# Shelf-carrying warehouse robot

**Who needs it**
Pickers in mail-order warehouses walk most of their shift. We want a low driverless vehicle that drives under a loaded shelf stand, lifts it and brings it to them.

**Load and stands**
- Payload 1,000 kg, stand included. Its centre of gravity lies within 50 mm of the stand's middle, lengthwise and across, and up to 1 m above the floor.
- Stands have their underside 300 to 310 mm above the floor, with legs at the corners, 950 mm clear both ways.
- Raise the stand at least 20 mm, within 4 s.
- The stand can keep its heading while the robot turns beneath it.

**Movement**
- Turn on the spot within a 1,250 mm circle.
- 2 m/s empty and 1.6 m/s loaded.
- Keep driving over steps and dips of 10 mm.
- 3 hours of loaded driving per charge.

**Site**
- Indoors, 5 to 40 °C. Code labels lie on the floor and under each stand.
- A drink spilled from a shelf must not reach the electrics.
- Existing charging dock: a nose 140 x 42 mm, centred 172 mm above the floor, with two sprung contacts 22 mm apart, one above the other; 30 A, 200 N push.

**Safety**
- ISO 3691-4.
- At full speed, stop for a person 2 m ahead.
- An emergency stop within reach at both ends, which takes a 300 N slap.
- The ends take a 200 N knee, the top edge a 500 N foot.

**Business**
- 1,500 robots a year.
- Parts and assembly up to €8,000 each.
- Up to 230 kg, for the customers' service hoists.
- Processes and suppliers are open.

## Design

## What the brief asks in newtons

I allow 195 kg for the robot. Loaded it weighs 1,195 kg, or 11.7 kN. Payload and lifting parts make 10.3 kN to raise. With the load 50 mm off both ways, the worst of four lifting points, 150 mm out and 144 mm along, takes 9.81/4 × (1 + 50/150) × (1 + 50/144) = 4.4 kN, and 4.5 kN with its share of the frame.

## Decisions

**1. Round ends about the lifting axis.** A rectangle of 1,090 x 830 mm sweeps 1,370 mm, too much for the circle. I draw the end panels as arcs of R527 and the contact edges as arcs of R545, so the robot turns in about its own length.

**2. 275 mm high, 60 mm of lift.** This leaves 25 mm under the lowest stand. Raised to 335 mm, the deck lifts the highest stand by 25 mm.

**3. Drive wheels on rockers.** Rigid drive wheels lose contact in a dip. Sprung ones would need 1.3 kN each for loaded grip: 2.6 kN, more than the empty robot's 1.9 kN, so they would lift it. Instead, each side has a steel rocker with a drive wheel in front and a castor behind. Its pivot is 240 mm from the axle and 105 mm from the castor's swivel, so grip grows with payload. A 10 mm step takes about 2 degrees of the 2.5 available. Two more castors carry the front.

**4. Wheel drives.** Rolling at 2% takes 234 N, or 12 N m a wheel. A 750 W servo (2.39 N m) through 15:1 gives 33 N m rated and 99 peak. Grip at a friction of 0.6 is 0.6 × 1.3 kN × 0.1 m = 78 N m, so the tread slips before the drive runs out. At 3,000 rpm a 200 mm wheel does 2.1 m/s. With the deck raised, the drives must be limited to 60 N m a wheel forward, so that a high load can't lift the front; the model doesn't set this yet. A loaded spin is estimated at 52 N m a wheel, still to be tested. The gearbox's nose reaches into the dished wheel, which puts its bearings under the tread.

**5. One motor and four cranks lift the deck.** A scissor with 300 mm arms, starting with its pins 60 mm apart in height, needs 10.3/tan 11.5° = 51 kN of push. Four ball screws need four nuts, thrust bearings and a synchronising drive, and a brake that holds the stand all the time. Cranks of 30 mm throw give exactly 60 mm in half a turn, and both ends are dead centres where the load asks no torque.
- Torque: 10.3 kN × 30 mm × 1.05 for the slant of the links = 325 N m, about 340 with friction. The 150:1 gearbox is rated 230 N m; the 2:1 gears make that 430 after losses.
- Two idlers make the shafts turn opposite ways, so the links' side forces cancel with a centred load; the guides take what an off-centre one leaves.
- The links load the 25 mm shafts 51 mm outside their bearings. The worst place is the rear shaft's gear side, where about 3 kN of tooth force pushes the same way, 25 mm out: (4.5 kN × 51 mm + 3 kN × 25 mm) / 1,534 mm³ = about 200 MPa of bending, with up to 142 N m / 3,068 mm³ = 46 MPa of torsion, in tempered 42CrMo4. The shaft turns 80 to 100° under the stand's load, so the bending partly reverses with each lift, and fatigue at bearing fit and keyway must be worked out.
- The bearings are rated 44 kN static. The same place sees 4.5 × (1 + 51/198) + 3 × (1 + 25/198) = 9 kN.
- Four 25 mm rods guide the frame.

**6. A turntable on the lift frame.** A 400 W servo with 25:1 and a 28:168 gear pair gives 170 N m and 120 degrees a second at the deck. A 1.2 m square stand has about 240 kg m², so it gathers speed at 0.7 rad/s². While the robot turns beneath a still stand, only friction has to be overcome. The upward camera hangs from the frame and looks through the bearing's open middle, so no slip ring is needed.

**7. Spills go through, not in.** Two aluminium hoops telescope round the deck and cover the gap at every height. With the deck down, both reach into a gutter of the top cover, which two hoses drain through the base to the floor.

**8. Stopping.** A scanner looks 2 m ahead through an open slot. Full grip stops the loaded robot from 1.6 m/s at 1.56 kN / 1,195 kg = 1.3 m/s², in 1.0 m, if the load is low. A load 1 m high shifts weight off the drive wheels, which leaves about 1.0 m/s², or 1.3 m. The wheel brakes alone give 2 × 3.2 × 15 / 0.1 = 960 N, or 1.6 m; rolling drag and gear losses should shorten that to about 1.2 m. Backing onto the dock is held to 0.1 m/s and guarded by a contact edge that gives 12 mm. Both stop buttons, the edges and the scanner act on two channels, each with its own relay and contactor.

**9. Power and cables.** The 48 V, 40 Ah pack lies between the rear castors. The side looms run on bars outside the wheels, power below and signals above. Loops of fine-stranded wire serve the rockers and the lift frame.

## How each family is made at 1,500 a year

- **Chassis:** 8 mm S355 base plate with sawn ribs and laser-cut beam and lugs, welded. Faces and bores that must agree are machined after welding: five pads under the lift in one plane, four rod sockets in one set-up, each pair of pivot lugs in line.
- **Lift frame:** sand-cast A356. A pressure-die tool this large is hard to pay back; a sand pattern is cheap, and asks for draft and machined seats.
- **Wheel hubs:** gravity die-cast A356, with polyurethane moulded on.
- **Lift side plates and deck:** laser-cut 6061, 20 and 12 mm, which saves mass.
- **Gears:** hobbed 42CrMo4. **Cranks:** forged C45. **Links:** laser-cut S355.
- **Top cover and end panels:** moulded ABS V0. The volume carries the tools, and gutter, spouts and recess come in the shot.
- **Brackets and shelves:** laser-cut sheet. One end bracket serves both charger and scanner.
- **Bought:** motors with gearboxes, slewing bearing, roller bearings, castors, battery, drives, brake chopper, contactors, computer, cameras, scanner, edges and buttons. Wheels and lift share one motor size, which serves the cost aim.

## Building it from the floor up

1. Weld, machine and coat the chassis; add front castors and contact edges.
2. Lower each complete rocker between its lugs, shim and pin it.
3. Fit drives, guide rods, posts, shelves and floor camera.
4. Build the lift on the bench, lower it over the rods and fix it with ten screws from below.
5. Add camera well, charging port, scanner, boards, computer and battery.
6. Fit end panels, stop buttons and looms.
7. Fit slewing bearing, cover and deck; drop in the loose hoop.

For service, six deck screws and four cover screws open up battery, fuses and boards. Castors change from below.

## Check against the brief

- **Payload, 50 mm off centre:** met by the castors at steady speed, with about 3.6 of 4.4 kN on the worst front one; not yet shown for the shafts' fatigue and the cast frame's lugs, which need their sums. Not met in a full-grip stop: a load 1 m high then adds 1 kN × 1 m / 0.555 m / 2 = 0.9 kN, which is just over the rating. The front castors must be rated for 7.7 kN, since over a dip one bears the whole front: 5 kN, 0.9 for the offset and 1.8 for the stop. Whether such a castor comes 100 mm high and swings in the base plate's 154 mm opening must still be checked; it may add mass.
- **Load 1 m high:** met on the level. The front lifts at 9.81 × 0.19/1.0 = 1.9 m/s²; the drives' peak gives 2 × 99 / 0.1 = 1.98 kN, or 1.7. With the front on a 10 mm step the load leans back 18 mm and that margin is gone, so the limit with the deck raised has to be 60 N m a wheel forward, on the run as well: 1.2 kN, or 1.0 m/s².
- **Stands:** met; 25 mm under the lowest, 60 mm to each leg.
- **Lift:** met; 25 mm at the highest stand, and 3 s a stroke at full crank speed, which leaves 1 s for the ramps.
- **Heading:** met by the turntable; the robot sweeps 546 mm from the middle, and the legs start at 475 × √2 = 672 mm.
- **Turning circle:** met, 1,092 mm over the edges' end caps.
- **Speed:** met, 2.0 m/s empty and 1.6 loaded; the motors allow 2.1, and loaded rolling takes 12 of 33 N m.
- **10 mm steps:** not met from a standstill; on the run, to be tested. The rockers have the travel, but the two 75 mm front castors need 5 kN × 0.93 = 4.6 kN of push against a square 10 mm edge, nearly four times the 1.2 kN that the drives may give with the deck raised. A loaded robot can cross one only on the run, not from a standstill. That 1.2 kN could push only a 720 mm wheel over it, which doesn't fit. Can the buyer ramp such edges? The chassis also rests on four points, so a front castor over a dip can leave its partner with 5 kN for a moment, above its rating.
- **3 hours:** to be tested. 375 W of rolling at 80% efficiency plus 94 W for controls gives 1,920/560 = 3.4 h.
- **Indoor temperature, codes:** to be tested. A camera faces each way, but reading and heat are still to be proved.
- **Spills:** to be tested. What runs into the camera's well in the middle of the deck stays there until it is wiped out. The hoses drip just ahead of the drive wheels, so braking on wet treads belongs in the test.
- **Dock:** met in size and strength. The recess is 150 x 52 mm, 5 mm clear round the nose, the bars are 22 mm apart, charging is 30 A, and the push puts about 40 of S235's 235 MPa in the bracket. Steering in that closely is to be tested.
- **ISO 3691-4:** to be assessed.
- **Person 2 m ahead:** to be tested. On brakes alone, with no drag counted, only about 0.35 m is left for reaction, as the scanner sits 50 mm behind the front. The empty stop from 2.0 m/s, on less grip, must be worked out too.
- **Stops at both ends, slap:** to be tested. The brackets' bends see 77 MPa at most; their screws and the buttons are still to be proved. Under a stand the buttons lie 66 mm inside its legs' inner faces; if a hand can't reach them there, they must move out.
- **Knee and foot:** to be tested. Steel stays back panel and cover after 1.5 mm, but only at 25° each side of the middle. The ABS between them needs a sum, and perhaps a third stay.
- **Mass:** 195 kg allowed. The parts add up to about 208 kg by estimate, 13 over that, which adds 1% to the loaded weight. Whether it keeps to 230 isn't shown until it is weighed with the stronger castors.
- **Cost:** not costed; it must be priced before release. The single lift motor, shared motor size, sand casting and common brackets serve it.
- **Volume:** the processes suit 1,500 a year.

Still open: the wheel brakes release only with battery power, so a robot with a dead pack can't be pushed; it needs a hand release or an inlet for outside 24 V. The contact edges protect only at docking speed. In a turn on the spot the tail can swing faster, out of the scanner's sight; a safe turning speed has to be worked out and held by both channels. A load about 100 mm off centre both ways can overload a front castor, and in a full-grip stop over a dip even a 7.7 kN one.

To the buyer: the model that follows still has the weaker castors and no brake release for a dead pack, no limits on turning speed and raised-deck torque are set for it, and ramps at 10 mm edges are not agreed. It shouldn't be released until all five are settled and the sums, tests and pricing named above are done.

design.py (build123d, millimetres) builds the pieces and their assembly, and ends with product, the parts list, where each made piece names the folder of its shop programs. Its other words: bodies: what moves as one, the first standing still; joins: how the copies of a body hold; joints: a tree, each at 0 in the pose drawn; stops: copies that meet at the end of a range; loops: pins that close a linkage; couples: gears, screws, belts and cables; followers: pushed along until they touch; rolls: how it runs on the floor; order: each copy with the way it comes from, and how far; show: about six seconds of the product at work; along: threaded on before the wire is fixed; carries: the load of its use; yearly: how many are made in a year; spec: the ratings, loads, sizes and flows of such a product; drives: what moves each axis; tools: tool points with their payload; harnesses: wires and cables with their ends, holds and runs, cut to length. Part 1 of 4:

FILE: design.py
"""Shelf-lifting warehouse robot, 1000 kg: two drive wheels on rockers, four castors, a crank lift and a turntable."""

import functools
import math

from build123d import *


# Body
END_R = 527  # end panels, about the deck's axis
SIDE_X, SIDE_R, SIDE_DRAFT = 414, 7800, 1  # the sides' bulge at floor level, and their lean
CORNER_R, CREASE_R = 25, 8
CROWN, KNEE, BROW_Z, CAMBER = (380, 268), (505, 226), 208, 7  # radius and height: the shoulder runs out to the knee, the brow falls from there to the wall
ARCH_A, KNEE_RISE, BROW_RISE = 65, (11, 32), 8  # both arch up toward the middle of each end
WALL, COVER_WALL = 3, 3.5
SEAM_Z, SEAM_RISE, SEAM_GAP = 222.5, 30, 1
LIP_A, LIP_W, LIP_T = 40, 14, 3.3  # under the top cover
SKIRT_TOP, SKIRT_FOOT, SKIRT_Z = 287, 218, 61  # half lengths of the side skirt, and its lower edge
PANEL_Z = 62
COVER_BORE_R, COVER_FLANGE_R = 396, 356
COVER_Z, COVER_POST, SHORT_POST = 248, (349, 116), (8, 69)  # its flange lies on two posts of the base and one of each shelf
GUTTER_R, GUTTER_Z = 383, 228  # inner wall and floor of the gutter under the deck's rim
DRAIN_A, DRAIN_D, SPOUT_L, HOSE_BORE, HOSE_D, HOSE_L = 22, 10, 15, 14, 18, 198  # it empties onto the floor ahead of each wheel
PORT_W, PORT_H, PORT_Z, PORT_Y = 150, 52, 172, 503  # recess in the middle of the rear
SLOT_W, SLOT_H, SLOT_Y, SLOT_NOTCH = 400, 30, 482, 60  # open slot across the front, through which the scanner sees 180 degrees
PANEL_SCREW_A, PANEL_SCREW_Z = 16.8, 83  # angles count round from the middle of an end
STOP_A, STOP_Z, STOP_R, STOP_HOLE = 39.8, 156, 493, 22.3  # IEC 60947-5-1 panel hole; the head stands 5 proud, behind the contact edge even when that is pressed flat
CUP_D, CUP_T, CUP_H = 64, 2, 33  # black cup round the head, with room for the fingers that twist it free
BUTTON_SPOTS = [(34.7, 161), (31.5, 145)]  # the rear has only the first
LENS_A, LENS_T = 47.7, 3
LENS_OUTLINE = [(-163, 86), (40, 86), (48, 102), (46, 217), (-146, 226), (-168, 200), (-14, 200), (-14, 108), (-158, 103)]
LENS_Z, LENS_ARM, LENS_PEG_PITCH, LENS_PEG_R, LENS_TIP_PEG = 152, 56, 76, 502, -111
ARM_WINDOWS, SPINE_WINDOW = [(282, 336, 10), (344, 394, 10)], (384, 397, 60)  # in the panel behind a lens: from x, to x, height

# Deck
TOP_Z, PAD_T, DECK_T, DECK_R, WELL_R = 275, 4, 12, 388, 100
DECK_Z = TOP_Z - PAD_T - DECK_T
DECK_TURN = 25
OUTER_PAD, INNER_PAD = (283, 387, 12, 7), (102, 218, 6, 5)  # inner and outer radius, count, gap
DECK_SCREW_R, DECK_SCREWS = 233, 6
HOME_R, HOME_A = 165, 30  # the zero mark, a hole under an inner pad
HOOP_H, HOOP_T, HOOP_LIP, HOOP_PLAY = 40, 1.5, (3, 2), 1  # two hoops telescope round the deck, so that no gap opens as it rises
HOOP_R = DECK_R + HOOP_LIP[0] + HOOP_PLAY + HOOP_T

# Bumpers
RIM_T, RIM_H, RIM_R, RIM_A, RIM_TAB_W = 4, 30, END_R - WALL, 51, 48
RIM_TABS = [(k * a, height) for k in (1, -1) for a, height in ((PANEL_SCREW_A, 66), (45, 54))]  # behind the end panel
STAY_A, STAY_R, STAY_GAP = 25, 486, 1.5
RAIL_X, RAIL_A = 415, 2.4
BUMPER_R, BUMPER_Z, BUMPER_H, BUMPER_A, CAP_A = 545, 47, 22, 46.8, 2
CHANNEL_H, CHANNEL_W, CHANNEL_T, CHANNEL_MOUTH = 26, 6, 1.5, 17  # the C-rail that holds a contact edge
EDGE_WALL = 1.5  # the edge switches after 2 and gives 12: a loaded stop from the 0.1 m/s of docking takes 10
EDGE_SCREW_A, EDGE_LEAD_A = (-42, -26, -9, 9, 26, 42), BUMPER_A + CAP_A / 2

# Chassis
BASE_Z, BASE_T = 30, 8
FLOOR = BASE_Z + BASE_T  # the base plate's top
RIB_W, RIB_H, RIB_X, CROSS_RIB_Y, SIDE_RIB_Y = 12, 35, 150, 360, -134
BEAM_Y, BEAM_H, BEAM_NOTCH = -228, 70, 30  # carries the lift between the rockers' pivots
CASTOR_X, REAR_CASTOR_X, CASTOR_Y, CASTOR_H, CASTOR_D, CASTOR_TRAIL = 230, 238, 345, 100, 75, 30
CASTOR_OPENING, REAR_CASTOR_OPENING = 154, 160  # the rear castors also swing with their rockers
CASTOR_PLATE, CASTOR_HOLES = (100, 85, 8.5), (40, 30)
SEAT_L, SEAT_W, SEAT_T, SEAT_BEND, SEAT_HOLE = 172, 96, 8, 15, 34
SEAT_Z = CASTOR_H + SEAT_T
SEAT_TAPS = (55, 38, 25)  # for the tray and the front stop bracket
POST_D, POST_SINK = 20, 2
SHELF_X, SHELF_Z, SHELF_T, SHELF_POSTS = 235, 127, 4, [(-77, 62), (-77, -62), (100, 0)]  # over each rear castor
SHELF_TOP = SHELF_Z + SHELF_T
CONTACTOR_X, CONTACTOR_EARS = (-55, 0), 25  # on the right shelf
BAR_D, BAR_L, SHORT_BAR_L, BAR_BEND, BAR_Z, LOW_BAR_Z = 6, 520, 300, 9, 97, 62  # lacing bars
BAR_X, BAR_Y, LOW_BAR_X, LOW_BAR_Y = 390, -242, -66, 50
FLOOR_CAMERA_OPENING = 100

# Wheels and rockers
# Each rocker carries a drive wheel and a rear castor. With 1000 kg on the deck a drive wheel bears 1.3 kN, a rear castor 2.1 and a front castor 2.5.
WHEEL_D, WHEEL_W, WHEEL_X, HUB_D = 200, 50, 340, 185
TREAD_CROWN = 0.8  # tread and rim fall away to both edges
HUB_WEB, HUB_PAD, HUB_PILOT, HUB_SCREW_R, HUB_WINDOW, HUB_WINDOW_R = (29, 41), 60, 24, 22, 28, 55
NOSE_D, NOSE_SCREW_R, NOSE_THREAD, MOTOR_TILT = 64, 40, 18, 15
ARM_X, ARM_T, ARM_NOSE_R, ARM_HEEL, ARM_HEEL_R = 296, 15, 51.5, 283, 10
PIVOT_Y, PIVOT_Z, ROCK = 240, 75, 2.5  # behind the axle; 2 degrees take a drive wheel over 10 of unevenness
CASTOR_PAD, CASTOR_PAD_T = (110, 104), ARM_T
RUN_OUT_L, RUN_OUT_W, RUN_OUT_R = 45, 6, 40  # the pad tapers off along the arm toward the pivot
BOSS_D, BOSS_L, BOSS_PLAY, THRUST_T, FLANGED_BUSH_L = 36, 60, 0.25, 1.5, 21.5
FORK_T, FORK_R, INNER_LUG_BACK, OUTER_LUG_BACK = 12, 22, 26, 54  # the two lugs of a pivot
SHIM_T = 2  # one each side of the boss, picked from 0.5 to 3.5 to suit the lugs as they are welded
FORK_GAP = BOSS_L + 2 * (THRUST_T + BOSS_PLAY + SHIM_T)
FORK_X = ARM_X + (ARM_T - FORK_GAP) / 2  # the inner lug's thrust face
FORK_W = FORK_GAP + 2 * FORK_T
ROCKER_PIN_IN, ROCKER_PIN_OUT = FORK_W + 3.5, 10  # from the outer lug's outer face, on which a keeper holds it
KEEPER, KEEPER_FLAT, KEEPER_SLOT, KEEPER_SCREWS = (46, 20, 5), 6, 5.3, [(30, 0), (44, 0)]
DRAFT = 2  # castings

# Lift
MODULE, BACKLASH = 3, 0.15
CRANK_TEETH, LIFT_TEETH, GEAR_W, GEAR_HUB = 48, 24, 28, 2
CRANK_HUB_D, IDLER_HUB_D, LIFT_HUB_D = 33, 36, 52
IDLER_Y = MODULE * LIFT_TEETH / 2
MESH = MODULE * (CRANK_TEETH + LIFT_TEETH) / 2
SHAFT_Y, SHAFT_Z, SHAFT_D, SHAFT_BODY = IDLER_Y + MESH, 125, 25, 30
SHOULDER_R = 1  # ground fillet at the shafts' and the idler studs' shoulders; the corner of a 22205 clears it
LIFT_MOTOR_Y = SHAFT_Y + MESH
THROW, LINK_L, LINK_T, LINK_EYE = 30, 90, 15, 36
CHEEK_X, CHEEK_T, CHEEK_L, CHEEK_TOP = 88, 20, 190, 45  # the two side plates
CHEEK_DOWELS, MOTOR_PAD_Y, DOWEL_HOLE = (-135, 135), 260, 5.98  # a pad lies round each dowel, and a fifth under the lift motor
CHEEK_PAD, CHEEK_PAD_T, CHEEK_PAD_HOLES = (100, 30), 6, [(-35, 0), (35, 0)]  # welded under the side plates, and faced in one plane afterwards
BEARING_W, BEARING_LIP = 18, 46  # spherical roller bearing 22205: static 44 kN, against 11.5 with the load 100 off centre both ways
CHEEK_SCREWS, GEAR_CHEEK_SCREWS = ([y + along for y in pads for along, _ in CHEEK_PAD_HOLES] for pads in (CHEEK_DOWELS, (*CHEEK_DOWELS, MOTOR_PAD_Y)))
FIXED_SEAT, FLOATING_SEAT = (51.98, BEARING_W), (52.02, BEARING_W + 0.5)  # bore and depth: N7 on the gear side, G7 with end float on the crank side
LIFT_SPIGOT, LIFT_SCREW_R, LIFT_PINION_HUB, LIFT_OUTPUT_D, LIFT_KEY_W = 80, 50, 16, 32, 10
GEAR_FACE_X = CHEEK_X + CHEEK_T + GEAR_HUB + GEAR_W
SHAFT_END_X = GEAR_FACE_X + 3.2
KEY_W, KEY_H, KEY_L, KEY_SEAT, KEY_WAY = 8, 7, 25, 4, 3.3  # DIN 6885 A
KEY_X = GEAR_FACE_X - GEAR_W / 2 - 0.5
PIN_D, PIN_HEAD, PIN_HEAD_H, PIN_SEAT, PIN_GRIP, PIN_END, PLAIN_BUSH_D = 20, 26, 4, 31, 50.2, 3, 23
COLLAR_D, COLLAR_T, COLLAR_SINK_D = 36, 5, 37  # an idler stud's collar lies flush in the side plate
STUD_M, STUD_L, STUD_RELIEF, STUD_WASHER_T = 16, 21, (13, 4), 3
CLIP_T, CLIP_SLOT, CLIP_GROOVE = 1.2, 1.3, {20: 19, 25: 23.9}  # DIN 471
LINK_X = GEAR_FACE_X + 4.5
LUG_X, LUG_Z = LINK_X + PIN_GRIP - 0.2, SHAFT_Z - THROW + LINK_L
SENSOR_R = 40
FRAME_Z, FRAME_TOP, FRAME_R, FRAME_BORE_R, FRAME_PILOT, FRAME_RIB = 217, 231, 222, 125, 3, 11
GUIDE_R, GUIDE_Z, GUIDE_BUSH_D = 174, 154, 28
ROD_D, ROD_L = 25, 214
SOCKET_D, SOCKET_H, SOCKET_SPIGOT, SOCKET_BORE = 36, 60, 32, ROD_D - 0.04  # each rod is pressed into a welded socket

# Turntable
RING_TEETH, TURN_TEETH, TURN_A, TURN_MOTOR_A = 168, 28, 22, 115  # the motor rises inside the gutter
TURN_R = MODULE * (RING_TEETH + TURN_TEETH) / 2
TURN_HUB_D, TURN_KEY = 32, (5, 2.3)
RING_BORE_R, RING_RACE_R, RING_H, RING_SCREW_R, RING_SCREWS = 195, 219, 24, 205, 12
TURN_SPIGOT, TURN_SCREW_R, TURN_SHAFT, TURN_HUB, TURN_W, TURN_SEAT_Z = 40, 26, 16, 12, 17, FRAME_Z + 2
GUARD_R, GUARD_T, GUARD_LEG, GUARD_H, GUARD_SCREW = 50, 1.5, 39, DECK_Z - 3 - FRAME_Z, (-16, 7)

# Cameras
SHEET = 4
WELL_Z, WELL_SCREW_R, WINDOW_D, WINDOW_Z, WINDOW_T = FRAME_TOP + FRAME_PILOT, 136, 92, 209, 2
CAMERA_Z, CAMERA_PLATE, CAMERA_POSTS, CAMERA_SCREWS, FLOOR_CAMERA_H = 188, 100, 42, 15, 60
LAMP_D, LAMP_BORE, LAMP_POST_R, LAMP_POST_H, LAMP_PLUG_X = 80, 24, 33, 8, 32
BARREL_L = 19
FLOOR_WINDOW_Z = FLOOR + FLOOR_CAMERA_H + SHEET - BARREL_L - 0.2 - WINDOW_T  # at the barrel's rim, so that no lamp mirrors into the lens

# Electrics
TRAY_T, BOARD_T, POST_H, CLINCH_HOLE, LUG_T = 2.5, 1.6, 15, 5.4, 1
BATTERY, BATTERY_Y, BATTERY_FEET = (280, 196, 174), -359, (110, 105)
FRONT_DRIVE, REAR_DRIVE, DRIVE_H, DRIVE_EARS = (335, 232), (350, 158), 32, 51
CHOPPER, CHOPPER_AT, CHOPPER_EARS = (80, 160, 40), (-247, 160), 87
TRAY_L, TRAY_Y, TRAY_W, TRAY_H, TRAY_TIES = 490, 338, 93, 30, (-215, -120, -20, 75)
TRAY_Z = SEAT_Z + TRAY_T
MOUNT_W, MOUNT_H = 19, 5
BOARD_X, BOARD_Y, BOARD, BOARD_POSTS = 163, 390, (150, 80), (69, 34)
POWER_BOARD, POWER_POSTS, TERMINAL_POST = (150, 100), (69, 42), (27, -12)
DRIVE_FUSES = [(13 * k - 56, 18) for k in range(5)]  # four drives and the chopper
LIGHT_SPINE, LIGHT_TIP, LIGHT_ARM_W, ARM_LED_PITCH, SPINE_LED_PITCH = (-10, 20), -128, 14, 22, 16
COMPUTER, COMPUTER_EARS = (128, 80, 42), 71
BRACKET_W, BRACKET_H, BRACKET_T, BRACKET_FOOT, BRACKET_FEET, BRACKET_Y = 160, 166, 5, 38, (50, 26), (-497, 456)
CONTACT, CONTACT_PITCH, CONTACT_SCREW_X, BLOCK_SCREW_X = (112, 10, 10), 22, 46, 66
SCANNER_SCREW_X, SCANNER_Z, SCANNER_AXIS = 22, 125, 31
FRONT_STOP_FOOT, REAR_STOP_FOOT, STOP_TOP = (70, 54), (50, 48), STOP_Z + 22


PITCH = {3: 0.5, 4: 0.7, 5: 0.8, 6: 1, 8: 1.25, 10: 1.5, 12: 1.75, 16: 2}
UP = (Align.CENTER, Align.CENTER, Align.MIN)
DOWN = (Align.CENTER, Align.CENTER, Align.MAX)


def tan(degrees):
    return math.tan(math.radians(degrees))


def polar(r, degrees):
    return r * math.cos(math.radians(degrees)), r * math.sin(math.radians(degrees))


def circle_of(r, count, start=0, about=(0, 0)):
    return [(about[0] + x, about[1] + y) for x, y in (polar(r, start + 360 * k / count) for k in range(count))]


def corners(x, y):
    return [(x, y), (-x, y), (-x, -y), (x, -y)]


def front_and_rear(front, rear):
    return corners(*front)[:2] + corners(*rear)[2:]


def radial(angle, r, z):
    """A plane that faces outward on the rear end: x along the arc, y up."""
    out = polar(1, angle - 90)
    return Plane((r * out[0], r * out[1], z), x_dir=(*polar(1, angle), 0), z_dir=(*out, 0))


def rounds(spots, d, z0, z1, mode=Mode.ADD):
    """Upright cylinders from z0 to z1, in the part being built."""
    add([Solid.make_cylinder(d / 2, z1 - z0, Plane((x, y, z0))) for x, y in spots], mode=mode)


def holes(spots, d, z0, z1):
    rounds(spots, d, z0, z1, Mode.SUBTRACT)


def countersinks(spots, d, z, way=-1):
    """90 degree cones, d across at height z."""
    add([Solid.make_cone(d / 2, 0, d / 2, Plane((x, y, z), z_dir=(0, 0, way))) for x, y in spots], mode=Mode.SUBTRACT)


def cross_hole(at, along, d, depth):
    add(Solid.make_cylinder(d / 2, depth, Plane(at, z_dir=along)), mode=Mode.SUBTRACT)


def turned(profile, mode=Mode.ADD):
    """Revolves (radius, z) points about z, in the part being built."""
    revolve(Face(Wire.make_polygon([(r, 0, z) for r, z in profile])), Axis.Z, mode=mode)


CENTRE = [(0, 0)]
COVER_SCREWS = front_and_rear(COVER_POST, (SHELF_X + SHORT_POST[0], CASTOR_Y - SHORT_POST[1]))
DRAINS = corners(*polar((GUTTER_R + COVER_BORE_R - 0.5) / 2, DRAIN_A))[:2]
LENS_PEGS = [(x, k * y) for x, y in ((0, LENS_PEG_PITCH / 2), (LENS_TIP_PEG, LENS_ARM)) for k in (1, -1)]


# ---------------------------------------------------------------- skin


def arch(angle):
    """1 in the middle of an end, 0 along the sides."""
    return math.cos(math.pi / 2 * min(abs(angle) / ARCH_A, 1)) ** 2


def knee(angle):
    return Vector(KNEE) + Vector(KNEE_RISE) * arch(angle)


def seam(angle):
    return Vector(knee(angle).X, SEAM_Z + SEAM_RISE * arch(angle))


def upright(angle, points):
    """Radius and height as points in space, so far round from the middle of the rear."""
    return [Vector(*polar(p.X, angle - 90), p.Y) for p in map(Vector, points)]


def over_crown(angle, grow):
    """A section of the air above shoulder and brow."""
    start, bend, wall = Vector(CROWN), knee(angle), Vector(END_R, BROW_Z + BROW_RISE * arch(angle))
    poles = [start, (start + bend) / 2 + Vector(0, CAMBER * (1 - arch(angle) / 2)), bend, wall + (wall - bend) * 0.7]
    normals = [Vector(a.Y - b.Y, b.X - a.X).normalized() for a, b in zip(poles, poles[1:])]
    poles = [p + (m + n) / (1 + m.dot(n)) * grow for p, m, n in zip(poles, normals[:1] + normals, normals + normals[-1:])]
    first, middle, corner, last, *lid = upright(angle, [*poles, (poles[-1].X, 320), (poles[0].X, 320)])
    return Wire([Edge.make_bezier(first, middle, *[corner] * 4, last), *(Edge.make_line(a, b) for a, b in zip([last, *lid], [*lid, first]))])


def along_seam(section, span):
    """A section, given from the seam, lofted round the rear."""
    return Solid.make_loft([Wire.make_polygon(upright(a, [seam(a) + Vector(p) for p in section])) for a in range(-span, span + 1, 10)])


@functools.cache
def hull(grow=0):
    """The body's outer form, grown or shrunk by a wall."""
    air = Solid.make_loft([over_crown(a, grow) for a in range(-100, 101, 10)])
    with BuildPart() as form:
        Cylinder(END_R + grow, 300, align=UP)
        for side in (1, -1):
            with Locations((side * (SIDE_X - SIDE_R), 0)):
                Cone(SIDE_R + grow, SIDE_R + grow - 300 * tan(SIDE_DRAFT), 300, rotation=(0, 0, 90), align=UP, mode=Mode.INTERSECT)
        fillet(form.edges().filter_by_position(Axis.Z, 100, 200), CORNER_R + grow)
        split(bisect_by=Plane.XZ)
        add(air, mode=Mode.SUBTRACT)
        walls = form.faces().filter_by(lambda f: f.geom_type != GeomType.PLANE and f.center().Z < 200)
        fillet([e for f in walls for e in f.edges() if e.bounding_box().min.Z > 150], CREASE_R + grow)
        mirror(about=Plane.XZ)
    return form.part


def panel_zone(gap):
    """Where the rear panel lies: under the seam, and behind the yellow skirts."""
    with BuildPart() as zone:
        add(along_seam([(-60, -1.2), (40, 0.8), (40, -260), (-60, -260)], 70))
        with BuildSketch(Plane.YZ) as skirt:
            Polygon((0, SKIRT_Z), (0, 300), (-SKIRT_TOP - 20, 300), (-SKIRT_TOP - 20, KNEE[1]), (-SKIRT_TOP - gap, KNEE[1]), (-SKIRT_FOOT - gap, SKIRT_Z), align=None)
            fillet(skirt.vertices().filter_by(lambda v: -SKIRT_TOP - 10 < v.X < -1), 12)
        extrude(amount=600, both=True, mode=Mode.SUBTRACT)
    return zone.part


def deck_pit(grow):
    """Radius and height round the room that the deck sinks into: flange, gutter and bore."""
    flange, floor, inner, outer = COVER_Z + WALL - grow, GUTTER_Z - grow, GUTTER_R - grow, COVER_BORE_R + grow
    return [(0, flange), (inner - 0.5, flange), (inner, floor), (outer - 0.5, floor), (outer + 0.5, 301), (0, 301)]


def make_top_cover():
    outer, inner, zone, spout = hull(), hull(-COVER_WALL), panel_zone(0), GUTTER_Z - WALL - SPOUT_L
    with BuildPart() as room:
        add(inner)
        turned(deck_pit(WALL), Mode.SUBTRACT)
    with BuildPart() as cover:
        add(outer)
        turned(deck_pit(0), Mode.SUBTRACT)
        add(room.part, mode=Mode.SUBTRACT)
        split(bisect_by=Plane.XY.offset(SKIRT_Z))
        add([zone, zone.rotate(Axis.Z, 180)], mode=Mode.SUBTRACT)
        holes(CENTRE, 2 * COVER_FLANGE_R, 0, 300)
        holes(COVER_SCREWS, 11, COVER_Z, COVER_Z + WALL)  # the cover grows 1 a side in the heat
        with Locations(*[(x, y, spout) for x, y in DRAINS]):
            Cone(HOSE_BORE / 2, HOSE_BORE / 2 + 0.4, SPOUT_L, align=UP)
        holes(DRAINS, DRAIN_D, spout, GUTTER_Z)
    return cover.part


def panel_holes(front):
    """Angle, height and diameter of the holes that are drilled square to a panel."""
    spots = [(STOP_A, STOP_Z, CUP_D + 1), *[(a, z, 19.2) for a, z in BUTTON_SPOTS[:1 + front]]]
    for side in (1, -1):
        spots.append((side * PANEL_SCREW_A, PANEL_SCREW_Z, 8.5))
        spots += [(side * LENS_A, LENS_Z + k * LENS_PEG_PITCH / 2, 6.8) for k in (1, -1)]
    return spots


def recess(front, grow):
    """The drafted hollow in the middle of a panel: the scanner's slot or the charging port."""
    width, height, back = (SLOT_W, SLOT_H, SLOT_Y - grow) if front else (PORT_W, PORT_H, PORT_Y)
    with BuildPart() as plug:
        with BuildSketch(radial(0, back, PORT_Z)):
            RectangleRounded(width + 2 * grow, height + 2 * grow, 8 + grow)
        extrude(amount=END_R - back + 2, taper=-2)
    return plug.part


def scanner_notch():
    """Lets the scanner's head into the slot from behind."""
    r = SLOT_NOTCH / 2
    with BuildPart() as notch:
        with BuildSketch(Plane.XY.offset(PORT_Z)):
            with Locations((0, -BRACKET_Y[1] - BRACKET_T - SCANNER_AXIS)):
                Circle(r)
                Polygon((-r, 0), (r, 0), (r + 1, r), (-r - 1, r), align=None)
        extrude(amount=SLOT_H, both=True)
    return notch.part


def panel(front, drilled):
    """Either end's panel, lying at the rear."""
    outer, inner, zone, collar, hollow, notch = hull(), hull(-WALL), panel_zone(SEAM_GAP), recess(front, 2.2), recess(front, 0), scanner_notch()
    with BuildPart() as room:
        add(inner)
        add(collar, mode=Mode.SUBTRACT)
        add(along_seam([(-LIP_W, 1.2 - LIP_T), (LIP_W, -1.2 - LIP_T), (LIP_W, 20), (-LIP_W, 20)], LIP_A), mode=Mode.SUBTRACT)
    with BuildPart() as shell:
        add(outer)
        add(room.part, mode=Mode.SUBTRACT)
        split(bisect_by=Plane.XY.offset(PANEL_Z))
        add(zone, mode=Mode.INTERSECT)
        add(hollow, mode=Mode.SUBTRACT)
        if front:
            add(notch, mode=Mode.SUBTRACT)
        for (x0, x1, height), z in [(SPINE_WINDOW, LENS_Z), *[(window, LENS_Z + k * LENS_ARM) for window in ARM_WINDOWS for k in (1, -1)]]:
            with BuildSketch(Plane.XZ.offset(math.sqrt((END_R - 4 * WALL) ** 2 - x1**2))):
                with Locations(((x0 + x1) / 2, z), (-(x0 + x1) / 2, z)):
                    RectangleRounded(x1 - x0, height, 3)
            extrude(amount=80, taper=0.7, mode=Mode.SUBTRACT)
        for a, z, d in panel_holes(front) if drilled else []:
            seat = radial(a, END_R + 1, z)
            cross_hole(seat.origin, -seat.z_dir, d, WALL + 3)
    return shell.part


def make_end_panel():
    return panel(front=False, drilled=True)


def make_front_panel():
    return panel(front=True, drilled=True)


def cup_wall(grow):
    """Radius and height along the stop cup's inside, grown by some of its wall; its neck clears the shelf."""
    mouth = CUP_D / 2 - CUP_T + grow
    return [(0, -grow), (17.5 + 0.75 * grow, -grow), (22 + 0.75 * grow, 13.5 - 0.75 * grow), (mouth - 0.5, 17.5 - 0.6 * grow), (mouth, CUP_H)]


def make_stop_cup():
    """z = 0 is the seat of the button, which clamps it to the bracket."""
    with BuildPart() as cup:
        turned(cup_wall(CUP_T) + cup_wall(0)[::-1])
        holes(CENTRE, STOP_HOLE, -CUP_T, 0)
    return cup.part


def make_lens_right():
    """An opal diffuser shaped like a C, that wraps the corner and is lit from behind; its middle faces -y."""
    outer, inner = hull(LENS_T), hull(0.1)
    with BuildPart() as lens:
        with BuildSketch(radial(0, 440, 0)) as face:
            Polygon(*LENS_OUTLINE, align=None)
            fillet(face.vertices().filter_by(lambda v: v.X > -100), 8)
            fillet(face.vertices().filter_by(lambda v: v.X < -100), 3)
        extrude(amount=100)
        add(outer.rotate(Axis.Z, -LENS_A), mode=Mode.INTERSECT)
        add(inner.rotate(Axis.Z, -LENS_A), mode=Mode.SUBTRACT)
        for x, y in LENS_PEGS:  # pegs through the panel carry the lamp board
            with Locations(Location(radial(0, LENS_PEG_R, LENS_Z)) * Pos(x, y)):
                Cone(2.9, 3.2, math.sqrt((END_R + 1) ** 2 - x**2) - LENS_PEG_R, align=UP)
                Cylinder(1.15, 10, align=UP, mode=Mode.SUBTRACT)
    return lens.part


def make_lens_left():
    right = make_lens_right()
    with BuildPart() as lens:
        mirror(right, about=Plane.YZ)
    return lens.part


def make_deck():
    with BuildPart() as deck:
        with BuildSketch():
            Circle(DECK_R - HOOP_T - 0.1)  # the skirt is bonded round it
            Circle(WELL_R, mode=Mode.SUBTRACT)
            with Locations(polar(HOME_R, HOME_A)):
                Circle(8, mode=Mode.SUBTRACT)
        extrude(amount=DECK_T)
        holes(circle_of(DECK_SCREW_R, DECK_SCREWS), 9, 0, DECK_T)
        countersinks(circle_of(DECK_SCREW_R, DECK_SCREWS), 18, DECK_T)
    return deck.part


def hoop_section(r, way):
    """Radius and height of an angle with its back at r: its lip points outward at the foot (1) or inward at the top (-1)."""
    reach, thick = HOOP_T + HOOP_LIP[0], HOOP_LIP[1]
    return [(r + way * x, HOOP_H / 2 + way * (z - HOOP_H / 2)) for x, z in ((0, 0), (reach, 0), (reach, thick), (HOOP_T, thick), (HOOP_T, HOOP_H), (0, HOOP_H))]


def make_deck_skirt():
    """Hangs from the deck's rim; its lip picks the skirt ring up on the way."""
    with BuildPart() as skirt:
        turned(hoop_section(DECK_R - HOOP_T, 1))
    return skirt.part


def make_skirt_ring():
    """Stands in the gutter by its weight. With the deck raised it hangs on the skirt, and still reaches 9 into the cover's bore."""
    with BuildPart() as ring:
        turned(hoop_section(HOOP_R, -1))
    return ring.part


def pad(inner, outer, count, gap):
    with BuildPart() as sector:
        with BuildSketch() as face:
            Circle(outer)
            Circle(inner, mode=Mode.SUBTRACT)
            with Locations((gap / 2 / math.sin(math.pi / count), 0)):
                Polygon((0, 0), polar(2 * outer, -180 / count), polar(2 * outer, 180 / count), align=None, mode=Mode.INTERSECT)
            fillet(face.vertices().filter_by(lambda v: abs(v.Y) > 1), 3)
        extrude(amount=PAD_T)
    return sector.part


def make_outer_pad():
    return pad(*OUTER_PAD)


def make_inner_pad():
    return pad(*INNER_PAD)


def channel_section():
    """Outward from the rim, and up from the middle."""
    h, w, t, mouth = CHANNEL_H / 2, CHANNEL_W, CHANNEL_T, CHANNEL_MOUTH / 2
    half = [(0, h), (w, h), (w, mouth), (w - t, mouth), (w - t, h - t), (t, h - t)]
    return half + [(x, -y) for x, y in half[::-1]]


def make_bumper_rail():
    with BuildPart() as rail:
        with BuildSketch(Plane.XZ.rotated((0, 0, -90 - BUMPER_A))):
            Polygon(*[(RIM_R + x, y) for x, y in channel_section()], align=None)
        revolve(axis=Axis.Z, revolution_arc=2 * BUMPER_A)
        with Locations(*[radial(a, RIM_R, 0) for a in EDGE_SCREW_A]):
            Cylinder(2.25, CHANNEL_W, mode=Mode.SUBTRACT)
    return rail.part


# ---------------------------------------------------------------- chassis

CASTORS = front_and_rear((CASTOR_X, CASTOR_Y), (REAR_CASTOR_X, CASTOR_Y))
GUIDE_RODS = circle_of(GUIDE_R, 4)
SHELF_FEET = [(sx * (SHELF_X + x), y - CASTOR_Y) for sx in (1, -1) for x, y in SHELF_POSTS]
POSTS = COVER_SCREWS[:2] + SHELF_FEET
DOWELS = [(sx * (CHEEK_X + CHEEK_T / 2), y) for sx in (1, -1) for y in CHEEK_DOWELS]
CHEEK_PADS = DOWELS + [(CHEEK_X + CHEEK_T / 2, MOTOR_PAD_Y)]
CHEEK_FEET = [(x, y + along) for x, y in CHEEK_PADS for along, _ in CHEEK_PAD_HOLES]
BATTERY_SCREWS = [(x, BATTERY_Y + y) for x, y in corners(*BATTERY_FEET)]
BRACKET_SCREWS = [(sx * BRACKET_FEET[0], y + BRACKET_FEET[1]) for y in BRACKET_Y for sx in (1, -1)]
DRIVE_SPOTS = front_and_rear(FRONT_DRIVE, REAR_DRIVE)
DRIVE_SCREWS = [(x, y + k * DRIVE_EARS) for x, y in DRIVE_SPOTS for k in (1, -1)] + [(CHOPPER_AT[0], CHOPPER_AT[1] + k * CHOPPER_EARS) for k in (1, -1)]
CAMERA_CORNERS = corners(CAMERA_POSTS, CAMERA_POSTS)
BAR_FEET = corners(BAR_X, BAR_L / 2) + [spot for k in (1, -1) for spot in ((k * SHORT_BAR_L / 2, BAR_Y), (LOW_BAR_X, LOW_BAR_Y + k * BAR_L / 2))]
BASE_M6 = BATTERY_SCREWS + BRACKET_SCREWS
BASE_M4 = DRIVE_SCREWS + CAMERA_CORNERS
CONTACTOR_SCREWS = [(x, k * CONTACTOR_EARS) for x in CONTACTOR_X for k in (1, -1)]
SEAT_M4 = corners(*SEAT_TAPS[:2]) + [spot for k in (1, -1) for spot in ((k * SEAT_TAPS[0], 0), (0, k * SEAT_TAPS[2]))]
LONG_RIB_ENDS = (BEAM_Y + RIB_W / 2, CASTOR_Y - SEAT_W / 2)
SIDE_RIB_ENDS = (RIB_X + RIB_W / 2, FORK_X - FORK_T)


def make_base_plate():
    with BuildPart() as plate:
        with BuildSketch():
            Circle(RIM_R - RIM_T)
            for side in (1, -1):
                with Locations(Location((side * (RAIL_X - SIDE_R), 0), 90)):
                    Circle(SIDE_R - RIM_T, mode=Mode.INTERSECT)
            Circle(FLOOR_CAMERA_OPENING / 2, mode=Mode.SUBTRACT)
            with Locations(*CASTORS[:2]):
                Circle(CASTOR_OPENING / 2, mode=Mode.SUBTRACT)
            with Locations(*CASTORS[2:]):
                Circle(REAR_CASTOR_OPENING / 2, mode=Mode.SUBTRACT)
            with GridLocations(2 * WHEEL_X + 2, 0, 2, 1):
                RectangleRounded(WHEEL_W + 10, 184, 8, mode=Mode.SUBTRACT)
            with Locations((0, BATTERY_Y)):
                RectangleRounded(220, 140, 20, mode=Mode.SUBTRACT)
        extrude(amount=BASE_T)
        holes(POSTS + CHEEK_FEET, 9, 0, BASE_T)
        holes(POSTS, POST_D + 0.1, BASE_T - POST_SINK, BASE_T)
        holes(GUIDE_RODS, SOCKET_SPIGOT + 0.2, 0, BASE_T)
        holes(DOWELS, DOWEL_HOLE, 0, BASE_T)
        holes(BASE_M6, 6, 0, BASE_T)
        holes(BASE_M4, 4, 0, BASE_T)
        holes(BAR_FEET, BAR_D + 0.2, 0, BASE_T)
        holes(DRAINS, HOSE_D + 2, 0, BASE_T)
    return plate.part


def rib(length):
    with BuildPart() as bar:
        Box(length, RIB_W, RIB_H, align=UP)
    return bar.part


def make_long_rib():
    return rib(LONG_RIB_ENDS[1] - LONG_RIB_ENDS[0])


def make_cross_rib():
    return rib(2 * RIB_X - RIB_W)


def make_side_rib():
    return rib(SIDE_RIB_ENDS[1] - SIDE_RIB_ENDS[0])


def make_cross_beam():
    """Butts on both inner lugs; y is up. The notches let the reamer and the pins run out."""
    length = 2 * (FORK_X - FORK_T)
    with BuildPart() as beam:
        with BuildSketch():
            Rectangle(length, BEAM_H, align=(Align.CENTER, Align.MIN))
            with Locations(*[(k * length / 2, PIVOT_Z - FLOOR) for k in (1, -1)]):
                Circle(BEAM_NOTCH / 2, mode=Mode.SUBTRACT)
        extrude(amount=RIB_W)
    return beam.part


def pivot_lug(*top):
    """About the pivot, x forward and y up, from its upper corners."""
    foot = FLOOR - PIVOT_Z
    with BuildPart() as lug:
        with BuildSketch() as outline:
            Polygon((top[-1][0], foot), (top[0][0], foot), *top, align=None)
            fillet(outline.vertices().filter_by(lambda v: v.Y > foot and v.X <= FORK_R), 12)
        extrude(amount=FORK_T)
        holes(CENTRE, PIN_D, 0, FORK_T)  # H7, in line with its fellow
        countersinks(CENTRE, PIN_D + 1, FORK_T)
        countersinks(CENTRE, PIN_D + 1, 0, 1)
    return lug.part


def make_inner_lug():
    """As high as the cross beam, and falling under the motor to the side rib."""
    high, low = (FLOOR + height - PIVOT_Z for height in (BEAM_H, RIB_H))
    return pivot_lug((PIVOT_Y + SIDE_RIB_Y + RIB_W, low), (PIVOT_Y + BEAM_Y + RIB_W, high), (-INNER_LUG_BACK, high))


def make_outer_lug():
    plain = pivot_lug((FORK_R, FORK_R), (-OUTER_LUG_BACK, FORK_R))
    with BuildPart() as lug:
        add(plain)
        holes([(-x, y) for x, y in KEEPER_SCREWS], 6, 0, FORK_T)
    return lug.part


def make_cheek_pad():
    with BuildPart() as plate:
        Box(*CHEEK_PAD, CHEEK_PAD_T, align=UP)
        holes(CHEEK_PAD_HOLES, 9, 0, CHEEK_PAD_T)
        holes(CENTRE, DOWEL_HOLE, 0, CHEEK_PAD_T)
    return plate.part


def make_guide_socket():
    """z = 0 is the base plate's top."""
    with BuildPart() as cup:
        rounds(CENTRE, SOCKET_D, 0, SOCKET_H)
        rounds(CENTRE, SOCKET_SPIGOT, -BASE_T, 0)
        chamfer(cup.edges().sort_by(Axis.Z)[0], 0.5)
        holes(CENTRE, SOCKET_BORE, 0, SOCKET_H)
        countersinks(CENTRE, SOCKET_BORE + 1, SOCKET_H)
        holes(CENTRE, 9, -BASE_T, 0)
    return cup.part


def tapped_bar(d, length, threads):
    """Chamfered, and tapped at its foot and, with a second size, at its top."""
    with BuildPart() as bar:
        Cylinder(d / 2, length, align=UP)
        chamfer(bar.edges().filter_by(GeomType.CIRCLE), 0.5)
        for m, end, into in zip(threads, (0, length), (1, -1)):
            core = round(m - PITCH[m] + 0.01, 1) / 2
            turned([(r, end + into * z) for r, z in ((0, 0), (m / 2, 0), (m / 2, 2 * m), (core, 2 * m), (core, 2 * m + 5), (0, 2 * m + 5 + core * tan(20)))], Mode.SUBTRACT)
    return bar.part


def make_cover_post():
    return tapped_bar(POST_D, COVER_Z - FLOOR + POST_SINK, (8, 5))


def make_short_post():
    return tapped_bar(POST_D, COVER_Z - SHELF_TOP, (6, 5))


def make_shelf_post():
    return tapped_bar(POST_D, SHELF_Z - FLOOR + POST_SINK, (8, 6))


REAR_STOP_PLACE = Rot(0, 0, STOP_A) * Pos(0, CUP_T - STOP_R, SHELF_TOP)
REAR_STOP_HOLES = [(k * 15, REAR_STOP_FOOT[1] - 12) for k in (1, -1)]
POWER_SCREWS = corners(*POWER_POSTS) + [TERMINAL_POST]
POWER_TAPS = [(-x, -y) for x, y in POWER_SCREWS]  # the left shelf lies turned round
SHELF_M4 = POWER_TAPS + CONTACTOR_SCREWS + [tuple((Pos(-SHELF_X, CASTOR_Y) * REAR_STOP_PLACE * Pos(spot)).position)[:2] for spot in REAR_STOP_HOLES]


def make_shelf():
    """The left one carries the power board, the right one the contactors and the rear stop button."""
    half = [(-88, 73), (20, 82), (78, 50), (112, 10)]
    with BuildPart() as shelf:
        with BuildSketch() as outline:
            Polygon(*[(x, -y) for x, y in half], *half[::-1], align=None)
            fillet(outline.vertices(), 8)
        extrude(amount=SHELF_T)
        holes(SHELF_POSTS + [(SHORT_POST[0], k * SHORT_POST[1]) for k in (1, -1)], 6.6, 0, SHELF_T)
        holes(SHELF_M4, 4, 0, SHELF_T)
    return shelf.part


def make_castor_seat():
    """A channel; z = 0 is the face that the castor bears on."""
    legs = CASTOR_H - FLOOR
    with BuildPart() as seat:
        with BuildSketch(Plane.XZ):
            with Locations((0, -legs)):
                RectangleRounded(SEAT_L, 2 * (legs + SEAT_T), SEAT_BEND + SEAT_T)
                RectangleRounded(SEAT_L - 2 * SEAT_T, 2 * legs, SEAT_BEND, mode=Mode.SUBTRACT)
                Rectangle(2 * SEAT_L, SEAT_L, align=(Align.CENTER, Align.MAX), mode=Mode.SUBTRACT)
        extrude(amount=SEAT_W / 2, both=True)
        holes(corners(*CASTOR_HOLES), 8, 0, SEAT_T)
        holes(SEAT_M4, 4, 0, SEAT_T)
        holes(CENTRE, SEAT_HOLE, 0, SEAT_T)
    return seat.part


def rim_holes():
    """Angle, height and diameter."""
    return [(a, BUMPER_Z, 4) for a in EDGE_SCREW_A] + [(EDGE_LEAD_A, BUMPER_Z, 10)] + [(k * PANEL_SCREW_A, PANEL_SCREW_Z, 4) for k in (1, -1)]


def make_end_rim():
    tab = math.degrees(RIM_TAB_W / (RIM_R - RIM_T / 2))
    with BuildPart() as rim:
        for middle, span, height in [(0, 2 * RIM_A, RIM_H), *[(a, tab, top) for a, top in RIM_TABS]]:
            with BuildSketch(Plane.XZ.rotated((0, 0, middle - 90 - span / 2))):
                with Locations((RIM_R, BASE_Z)):
                    Rectangle(RIM_T, height, align=(Align.MAX, Align.MIN))
            revolve(axis=Axis.Z, revolution_arc=span)
        for a, z, d in rim_holes():
            seat = radial(a, RIM_R + 1, z)
            cross_hole(seat.origin, -seat.z_dir, d, RIM_T + 2)
    return rim.part


def make_cover_stay():
    """Backs an end panel, and the lip that carries the top cover, when they are pushed; x is the radius, y the height."""
    back, foot, top = END_R - WALL - STAY_GAP, RIM_R - RIM_T - 1, seam(STAY_A) - Vector(WALL + 0.5, LIP_T + STAY_GAP)
    with BuildPart() as stay:
        with BuildSketch() as outline:
            Polygon((STAY_R, FLOOR), (foot, FLOOR), (foot, PANEL_Z), (back, PANEL_Z + 4), (back, BROW_Z), (top.X, top.Y), (STAY_R, top.Y), align=None)
            fillet(outline.vertices().filter_by(lambda v: v.Y > PANEL_Z + 10), 4)
        extrude(amount=RIM_T)
    return stay.part


def make_side_rail():
    with BuildPart() as rail:
        with BuildSketch(Plane((-SIDE_R, 0, 0), x_dir=(*polar(1, -RAIL_A), 0), z_dir=(*polar(1, -RAIL_A - 90), 0))):
            with Locations((SIDE_R, 0)):
                Rectangle(RIM_T, RIM_H, align=(Align.MAX, Align.MIN))
        revolve(axis=Axis((-SIDE_R, 0, 0), (0, 0, 1)), revolution_arc=2 * RAIL_A)
    return rail.part


def lacing_bar(length, height):
    with BuildPart() as bar:
        with BuildLine(Plane.XZ) as path:
            FilletPolyline((-length / 2, 0), (-length / 2, height), (length / 2, height), (length / 2, 0), radius=BAR_BEND)
        with BuildSketch():
            with Locations((-length / 2, 0)):
                Circle(BAR_D / 2)
        sweep(path=path.line)
    return bar.part


def make_lacing_bar():
    return lacing_bar(BAR_L, BAR_Z - BASE_Z)


def make_short_lacing_bar():
    return lacing_bar(SHORT_BAR_L, BAR_Z - BASE_Z)


def make_low_lacing_bar():
    return lacing_bar(BAR_L, LOW_BAR_Z - BASE_Z)


# ---------------------------------------------------------------- wheels and rockers

ARM_PIVOT = (-PIVOT_Y, PIVOT_Z - WHEEL_D / 2)


def make_rocker_arm():
    """z is the axle, x forward, y up. Nose and heel are the rocker's stops on the base plate."""
    floor, seat, tail = FLOOR - WHEEL_D / 2, CASTOR_H - WHEEL_D / 2, -CASTOR_Y - CASTOR_PAD[1] / 2
    top, low = seat + CASTOR_PAD_T, floor + (ARM_HEEL - PIVOT_Y) * tan(ROCK)
    with BuildPart() as arm:
        with BuildSketch() as outline:
            with BuildLine():
                nose = CenterArc((0, 0), ARM_NOSE_R, -95, 195)
                heel = CenterArc((-ARM_HEEL, low + ARM_HEEL_R), ARM_HEEL_R, 185, 90)
                Polyline(nose @ 1, (-PIVOT_Y, top), (tail, top), (tail, seat - 12), (-ARM_HEEL - ARM_HEEL_R - 2, seat - 26), heel @ 0)
                Polyline(heel @ 1, (-PIVOT_Y, floor + 6), (-40, floor + 13), nose @ 0)
            make_face()
            fillet(outline.vertices().filter_by(lambda v: tail + 1 < v.X < -100 and v.Y > seat - 30), 10)
        extrude(amount=ARM_T)
        holes([ARM_PIVOT], BOSS_D + 0.2, 0, ARM_T)
        holes(CENTRE, NOSE_D, 0, ARM_T)  # gearbox spigot, H7
        countersinks(CENTRE, NOSE_D + 1, 0, 1)
        countersinks(CENTRE, NOSE_D + 1, ARM_T)
        holes(circle_of(NOSE_SCREW_R, 6), 6.6, 0, ARM_T)
    return arm.part


def make_rocker_boss():
    with BuildPart() as boss:
        Cylinder(BOSS_D / 2, BOSS_L, align=UP)
        holes(CENTRE, PLAIN_BUSH_D, 0, BOSS_L)  # H7
        countersinks(CENTRE, PLAIN_BUSH_D + 2 * THRUST_T, 0, 1)
        countersinks(CENTRE, PLAIN_BUSH_D + 2 * THRUST_T, BOSS_L)
    return boss.part


def make_castor_pad():
    """About the castor's swivel; the edge at +x is welded to the arm, above and below. The left one lies turned over."""
    edge, half = ARM_X - REAR_CASTOR_X, CASTOR_PAD[1] / 2
    far, neck, tip = edge - CASTOR_PAD[0], edge - RUN_OUT_W, half + RUN_OUT_L
    with BuildPart() as plate:
        with BuildSketch() as outline:
            Polygon((far, -half), (edge, -half), (edge, tip), (neck, tip), (neck, half), (far, half), align=None)
            fillet(outline.vertices().group_by(Axis.X)[0], 10)
            fillet(outline.vertices().sort_by_distance((neck, half, 0))[0], RUN_OUT_R)
        extrude(amount=CASTOR_PAD_T)
        holes(corners(*CASTOR_HOLES), 8, 0, CASTOR_PAD_T)
    return plate.part


def make_rocker_pin():
    """Slides through both lugs; z = 0 is the outer lug's outer face, and the keeper's slot is at +x."""
    with BuildPart() as pin:
        rounds(CENTRE, PIN_RUN, -ROCKER_PIN_IN, ROCKER_PIN_OUT)
        chamfer(pin.edges().filter_by(GeomType.CIRCLE), 1)
        with Locations((KEEPER_FLAT, 0, KEEPER[2] / 2)):
            Box(PIN_D, PIN_D, KEEPER_SLOT, align=(Align.MIN, Align.CENTER, Align.CENTER), mode=Mode.SUBTRACT)
    return pin.part


def make_pin_keeper():
    """Its end lies in the rocker pin's slot, and keeps that from sliding and turning."""
    with BuildPart() as keeper:
        with BuildSketch():
            with Locations((KEEPER_FLAT, 0)):
                RectangleRounded(*KEEPER[:2], 2, align=(Align.MIN, Align.CENTER))
        extrude(amount=KEEPER[2])
        holes(KEEPER_SCREWS, 6.6, 0, KEEPER[2])
    return keeper.part


RIM_FACE = [(HUB_D / 2 - TREAD_CROWN, 0), (HUB_D / 2, WHEEL_W / 2), (HUB_D / 2 - TREAD_CROWN, WHEEL_W)]


def hub_casting():
    """Dished, so that the gearbox's bearings lie under the tread; z = 0 is the inner edge."""
    r, (w0, w1) = HUB_D / 2, HUB_WEB
    with BuildPart() as casting:
        turned([(r - 6, 0), *RIM_FACE, (r - 6, WHEEL_W), (r - 7, w1 - 5), (HUB_PAD / 2, w1), (0, w1), (0, w0), (r - 7, w0)])
        fillet(casting.edges().filter_by(GeomType.CIRCLE).filter_by_position(Axis.Z, w0, w1 - 1), 3)
        add([Solid.make_cone(HUB_WINDOW / 2, HUB_WINDOW / 2 + 0.5, w1 - w0, Plane((x, y, w0))) for x, y in circle_of(HUB_WINDOW_R, 6)], mode=Mode.SUBTRACT)
    return casting.part


def make_wheel_hub():
    casting = hub_casting()
    with BuildPart() as hub:
        add(casting)
        holes(CENTRE, HUB_PILOT, *HUB_WEB)
        countersinks(CENTRE, HUB_PILOT + 1, HUB_WEB[0], 1)
        holes(circle_of(HUB_SCREW_R, 8), 6.6, *HUB_WEB)
    return hub.part


def make_tread():
    edge = WHEEL_D / 2 - TREAD_CROWN
    with BuildPart() as tread:
        with BuildSketch(Plane.XZ) as section:
            with BuildLine():
                Polyline((edge, 0), *RIM_FACE, (edge, WHEEL_W))
                ThreePointArc((edge, WHEEL_W), (WHEEL_D / 2, WHEEL_W / 2), (edge, 0))
            make_face()
            fillet(section.vertices().group_by(Axis.X)[-1], 4)
        revolve(axis=Axis.Z)
    return tread.part


# ---------------------------------------------------------------- lift


def make_guide_rod():
    """Ground shaft, h6."""
    return tapped_bar(ROD_D, ROD_L, (8,))

def gear_face(teeth):
    """20 degree involute teeth, the first on +x."""
    pitch = MODULE * teeth / 2
    base, tip, root = pitch * math.cos(math.radians(20)), pitch + MODULE, pitch - 1.25 * MODULE
    start = max(base, root)

    def unwound(r):
        a = math.acos(min(base / r, 1))
        return math.tan(a) - a

    def flank(r, tooth, side):
        half = (math.pi * MODULE / 2 - BACKLASH) / (2 * pitch) + unwound(pitch) - unwound(r)
        return polar(r, 360 * tooth / teeth + side * math.degrees(half))

    edges = []
    for k in range(teeth):
        for side in (-1, 1):
            edges.append(Edge.make_three_point_arc(*(flank(r, k, side) for r in (start, (start + tip) / 2, tip))))
            if root < base:
                edges.append(Edge.make_line(flank(root, k, side), flank(base, k, side)))
        edges += [Edge.make_line(flank(tip, k, -1), flank(tip, k, 1)), Edge.make_line(flank(root, k, 1), flank(root, k + 1, -1))]
    return Face(Wire(edges))


def keyed_bore(d, key, depth, length, angle=0):
    """An H7 bore with a lead-in at z = 0 and a DIN 6885 keyway, in the part being built."""
    holes(CENTRE, d, 0, length)
    countersinks(CENTRE, d + 1, 0, 1)
    Box(d / 2 + depth, key, length, rotation=(0, 0, angle), align=(Align.MIN, Align.CENTER, Align.MIN), mode=Mode.SUBTRACT)


TIMING = 90 / CRANK_TEETH  # the keyway lies a quarter pitch off a tooth, so that both cranks hang plumb


def make_crank_gear():
    with BuildPart() as gear:
        extrude(Pos(0, 0, GEAR_HUB) * gear_face(CRANK_TEETH), GEAR_W, dir=(0, 0, 1))
        rounds(CENTRE, CRANK_HUB_D, 0, GEAR_HUB)
        keyed_bore(SHAFT_D, KEY_W, KEY_WAY, GEAR_HUB + GEAR_W, -TIMING)
        holes([polar(THROW, 180 - TIMING)], 16, 0, GEAR_HUB + GEAR_W)
    return gear.part


def make_idler():
    with BuildPart() as gear:
        extrude(Pos(0, 0, GEAR_HUB) * gear_face(LIFT_TEETH), GEAR_W, dir=(0, 0, 1))
        rounds(CENTRE, IDLER_HUB_D, 0, GEAR_HUB)
        holes(CENTRE, PLAIN_BUSH_D, 0, GEAR_HUB + GEAR_W)
        countersinks(CENTRE, PLAIN_BUSH_D + 1, 0, 1)
    return gear.part


def make_lift_pinion():
    with BuildPart() as gear:
        extrude(Pos(0, 0, LIFT_PINION_HUB) * gear_face(LIFT_TEETH), GEAR_W, dir=(0, 0, 1))
        rounds(CENTRE, LIFT_HUB_D, 0, LIFT_PINION_HUB)
        keyed_bore(LIFT_OUTPUT_D, LIFT_KEY_W, KEY_WAY, LIFT_PINION_HUB + GEAR_W)
    return gear.part


def make_turn_pinion():
    with BuildPart() as gear:
        extrude(Pos(0, 0, TURN_HUB) * gear_face(TURN_TEETH), TURN_W, dir=(0, 0, 1))
        rounds(CENTRE, TURN_HUB_D, 0, TURN_HUB)
        keyed_bore(TURN_SHAFT, *TURN_KEY, TURN_HUB + TURN_W)
    return gear.part


def crank_forging(stock=0):
    hub, eye = 27, 20
    lean = math.degrees(math.asin((hub - eye) / THROW))
    a, b = polar(hub, 90 + lean), polar(eye, 90 + lean)
    with BuildPart() as forging:
        with BuildSketch(Plane.XY.offset(GEAR_W / 2)):
            with BuildLine():
                ThreePointArc((a[0], -a[1]), (hub, 0), a)
                Line(a, (b[0] - THROW, b[1]))
                ThreePointArc((b[0] - THROW, b[1]), (-THROW - eye, 0), (b[0] - THROW, -b[1]))
                Line((b[0] - THROW, -b[1]), (a[0], -a[1]))
            make_face()
        extrude(amount=GEAR_W / 2 + stock, taper=5)
        mirror(about=Plane.XY.offset(GEAR_W / 2))
    return forging.part


def make_crank():
    forging = crank_forging()
    with BuildPart() as crank:
        add(forging)
        keyed_bore(SHAFT_D, KEY_W, KEY_WAY, GEAR_W)
        holes([(-THROW, 0)], 16, 0, GEAR_W)
    return crank.part


def shaft_profile():
    """One end of a lift shaft, from the bearing's shoulder outward: k5 seat, circlip groove."""
    r, groove, shoulder, clip = SHAFT_D / 2 + 0.005, CLIP_GROOVE[SHAFT_D] / 2, CHEEK_X + CHEEK_T - BEARING_W, GEAR_FACE_X
    return [(SHAFT_BODY / 2, shoulder), (r, shoulder), (r, clip), (groove, clip), (groove, clip + CLIP_SLOT), (r, clip + CLIP_SLOT), (r, SHAFT_END_X - 0.5), (r - 0.5, SHAFT_END_X), (0, SHAFT_END_X)]


def make_lift_shaft():
    with BuildPart() as shaft:
        turned([(r, -z) for r, z in shaft_profile()[::-1]] + shaft_profile())
        seat, shoulder = shaft_profile()[1]
        fillet([shaft.edges().sort_by_distance((0, seat, k * shoulder))[0] for k in (1, -1)], SHOULDER_R)
        with BuildSketch(Plane.YZ.offset(SHAFT_D / 2 - KEY_SEAT)):
            with GridLocations(0, 2 * KEY_X, 1, 2):
                SlotOverall(KEY_L, KEY_W, rotation=90)
        extrude(amount=KEY_H, mode=Mode.SUBTRACT)
    return shaft.part


PIN_PRESS, PIN_RUN = PIN_D + 0.04, PIN_D - 0.04


def pin_tip():
    """Radius and height from the circlip's groove to the end of a pin or stud."""
    run, groove, length = PIN_RUN / 2, CLIP_GROOVE[PIN_D] / 2, PIN_GRIP + PIN_END
    return [(run, PIN_GRIP), (groove, PIN_GRIP), (groove, PIN_GRIP + CLIP_SLOT), (run, PIN_GRIP + CLIP_SLOT), (run, length - 0.5), (run - 0.5, length), (0, length)]


def make_pivot_pin():
    """Pressed through the whole of a lug; a link runs on the rest."""
    press, run = PIN_PRESS / 2, PIN_RUN / 2
    with BuildPart() as pin:
        turned([(0, -PIN_HEAD_H), (PIN_HEAD / 2, -PIN_HEAD_H), (PIN_HEAD / 2, 0), (press, 0), (press, PIN_SEAT), (run, PIN_SEAT + 1), *pin_tip()])
    return pin.part


def make_idler_stud():
    """Its spigot is pressed into the side plate, whose inner face is z = 0, and a nut there draws the collar tight."""
    press, run, shank, neck, relief, collar = PIN_PRESS / 2, PIN_RUN / 2, STUD_M / 2, STUD_RELIEF[0] / 2, STUD_RELIEF[1] / 2, CHEEK_T - COLLAR_T
    with BuildPart() as axle:
        turned([(0, -STUD_L), (neck, -STUD_L), (shank, shank - neck - STUD_L), (shank, -relief), (neck, -relief), (neck, relief), (press - 0.5, relief), (press, relief + 1), (press, collar),
                (COLLAR_D / 2, collar), (COLLAR_D / 2, CHEEK_T), (run, CHEEK_T), *pin_tip()])
        fillet(axle.edges().sort_by_distance((0, run, CHEEK_T))[0], SHOULDER_R)
    return axle.part


def make_link():
    with BuildPart() as link:
        with BuildSketch():
            with Locations((0, LINK_L / 2)):
                SlotCenterToCenter(LINK_L, LINK_EYE, rotation=90)
        extrude(amount=LINK_T)
        holes([(0, 0), (0, LINK_L)], PLAIN_BUSH_D, 0, LINK_T)
        countersinks([(0, 0), (0, LINK_L)], PLAIN_BUSH_D + 1, LINK_T)
    return link.part


SHAFTS = [(SHAFT_Y, 0), (-SHAFT_Y, 0)]
IDLERS = [(IDLER_Y, 0), (-IDLER_Y, 0)]
LIFT_SENSORS = [(-SHAFT_Y, k * SENSOR_R) for k in (-1, 1)]
LIFT_MOTOR_SCREWS = circle_of(LIFT_SCREW_R, 4, 45, (LIFT_MOTOR_Y, 0))
CHEEK_FOOT = FLOOR + CHEEK_PAD_T - SHAFT_Z


def cheek_outline(geared, stock=0):
    """A side plate of the lift, about the middle between its shafts; stock is left on the foot."""
    foot, far = CHEEK_FOOT - stock, LIFT_MOTOR_Y + 60
    end = [(far, foot), (far, 58), (far - 112, 58), (far - 125, CHEEK_TOP)] if geared else [(CHEEK_L, foot), (CHEEK_L, 58)]
    with BuildSketch() as outline:
        Polygon((-CHEEK_L, CHEEK_TOP if geared else 58), (-CHEEK_L, foot), *end, align=None)
        fillet(outline.vertices().filter_by(lambda v: v.Y > 0), 15)
        with Locations((0, -47 if geared else -15)):
            RectangleRounded(150, 28 if geared else 90, 13, mode=Mode.SUBTRACT)
    return outline.sketch


def cheek_seats(screws, bore, depth):
    holes(SHAFTS, BEARING_LIP, 0, CHEEK_T)
    holes(SHAFTS, bore, CHEEK_T - depth, CHEEK_T)
    countersinks(SHAFTS, bore + 1, CHEEK_T)
    for x in screws:
        cross_hole((x, CHEEK_FOOT, CHEEK_T / 2), (0, 1, 0), 8, 20)
        cross_hole((x, CHEEK_FOOT, CHEEK_T / 2), (0, 1, 0), 6.8, 24)
    for x in CHEEK_DOWELS:
        cross_hole((x, CHEEK_FOOT, CHEEK_T / 2), (0, 1, 0), 6, 12)
        cross_hole((x, CHEEK_FOOT, CHEEK_T / 2), (0, 1, 0), 5.8, 13)
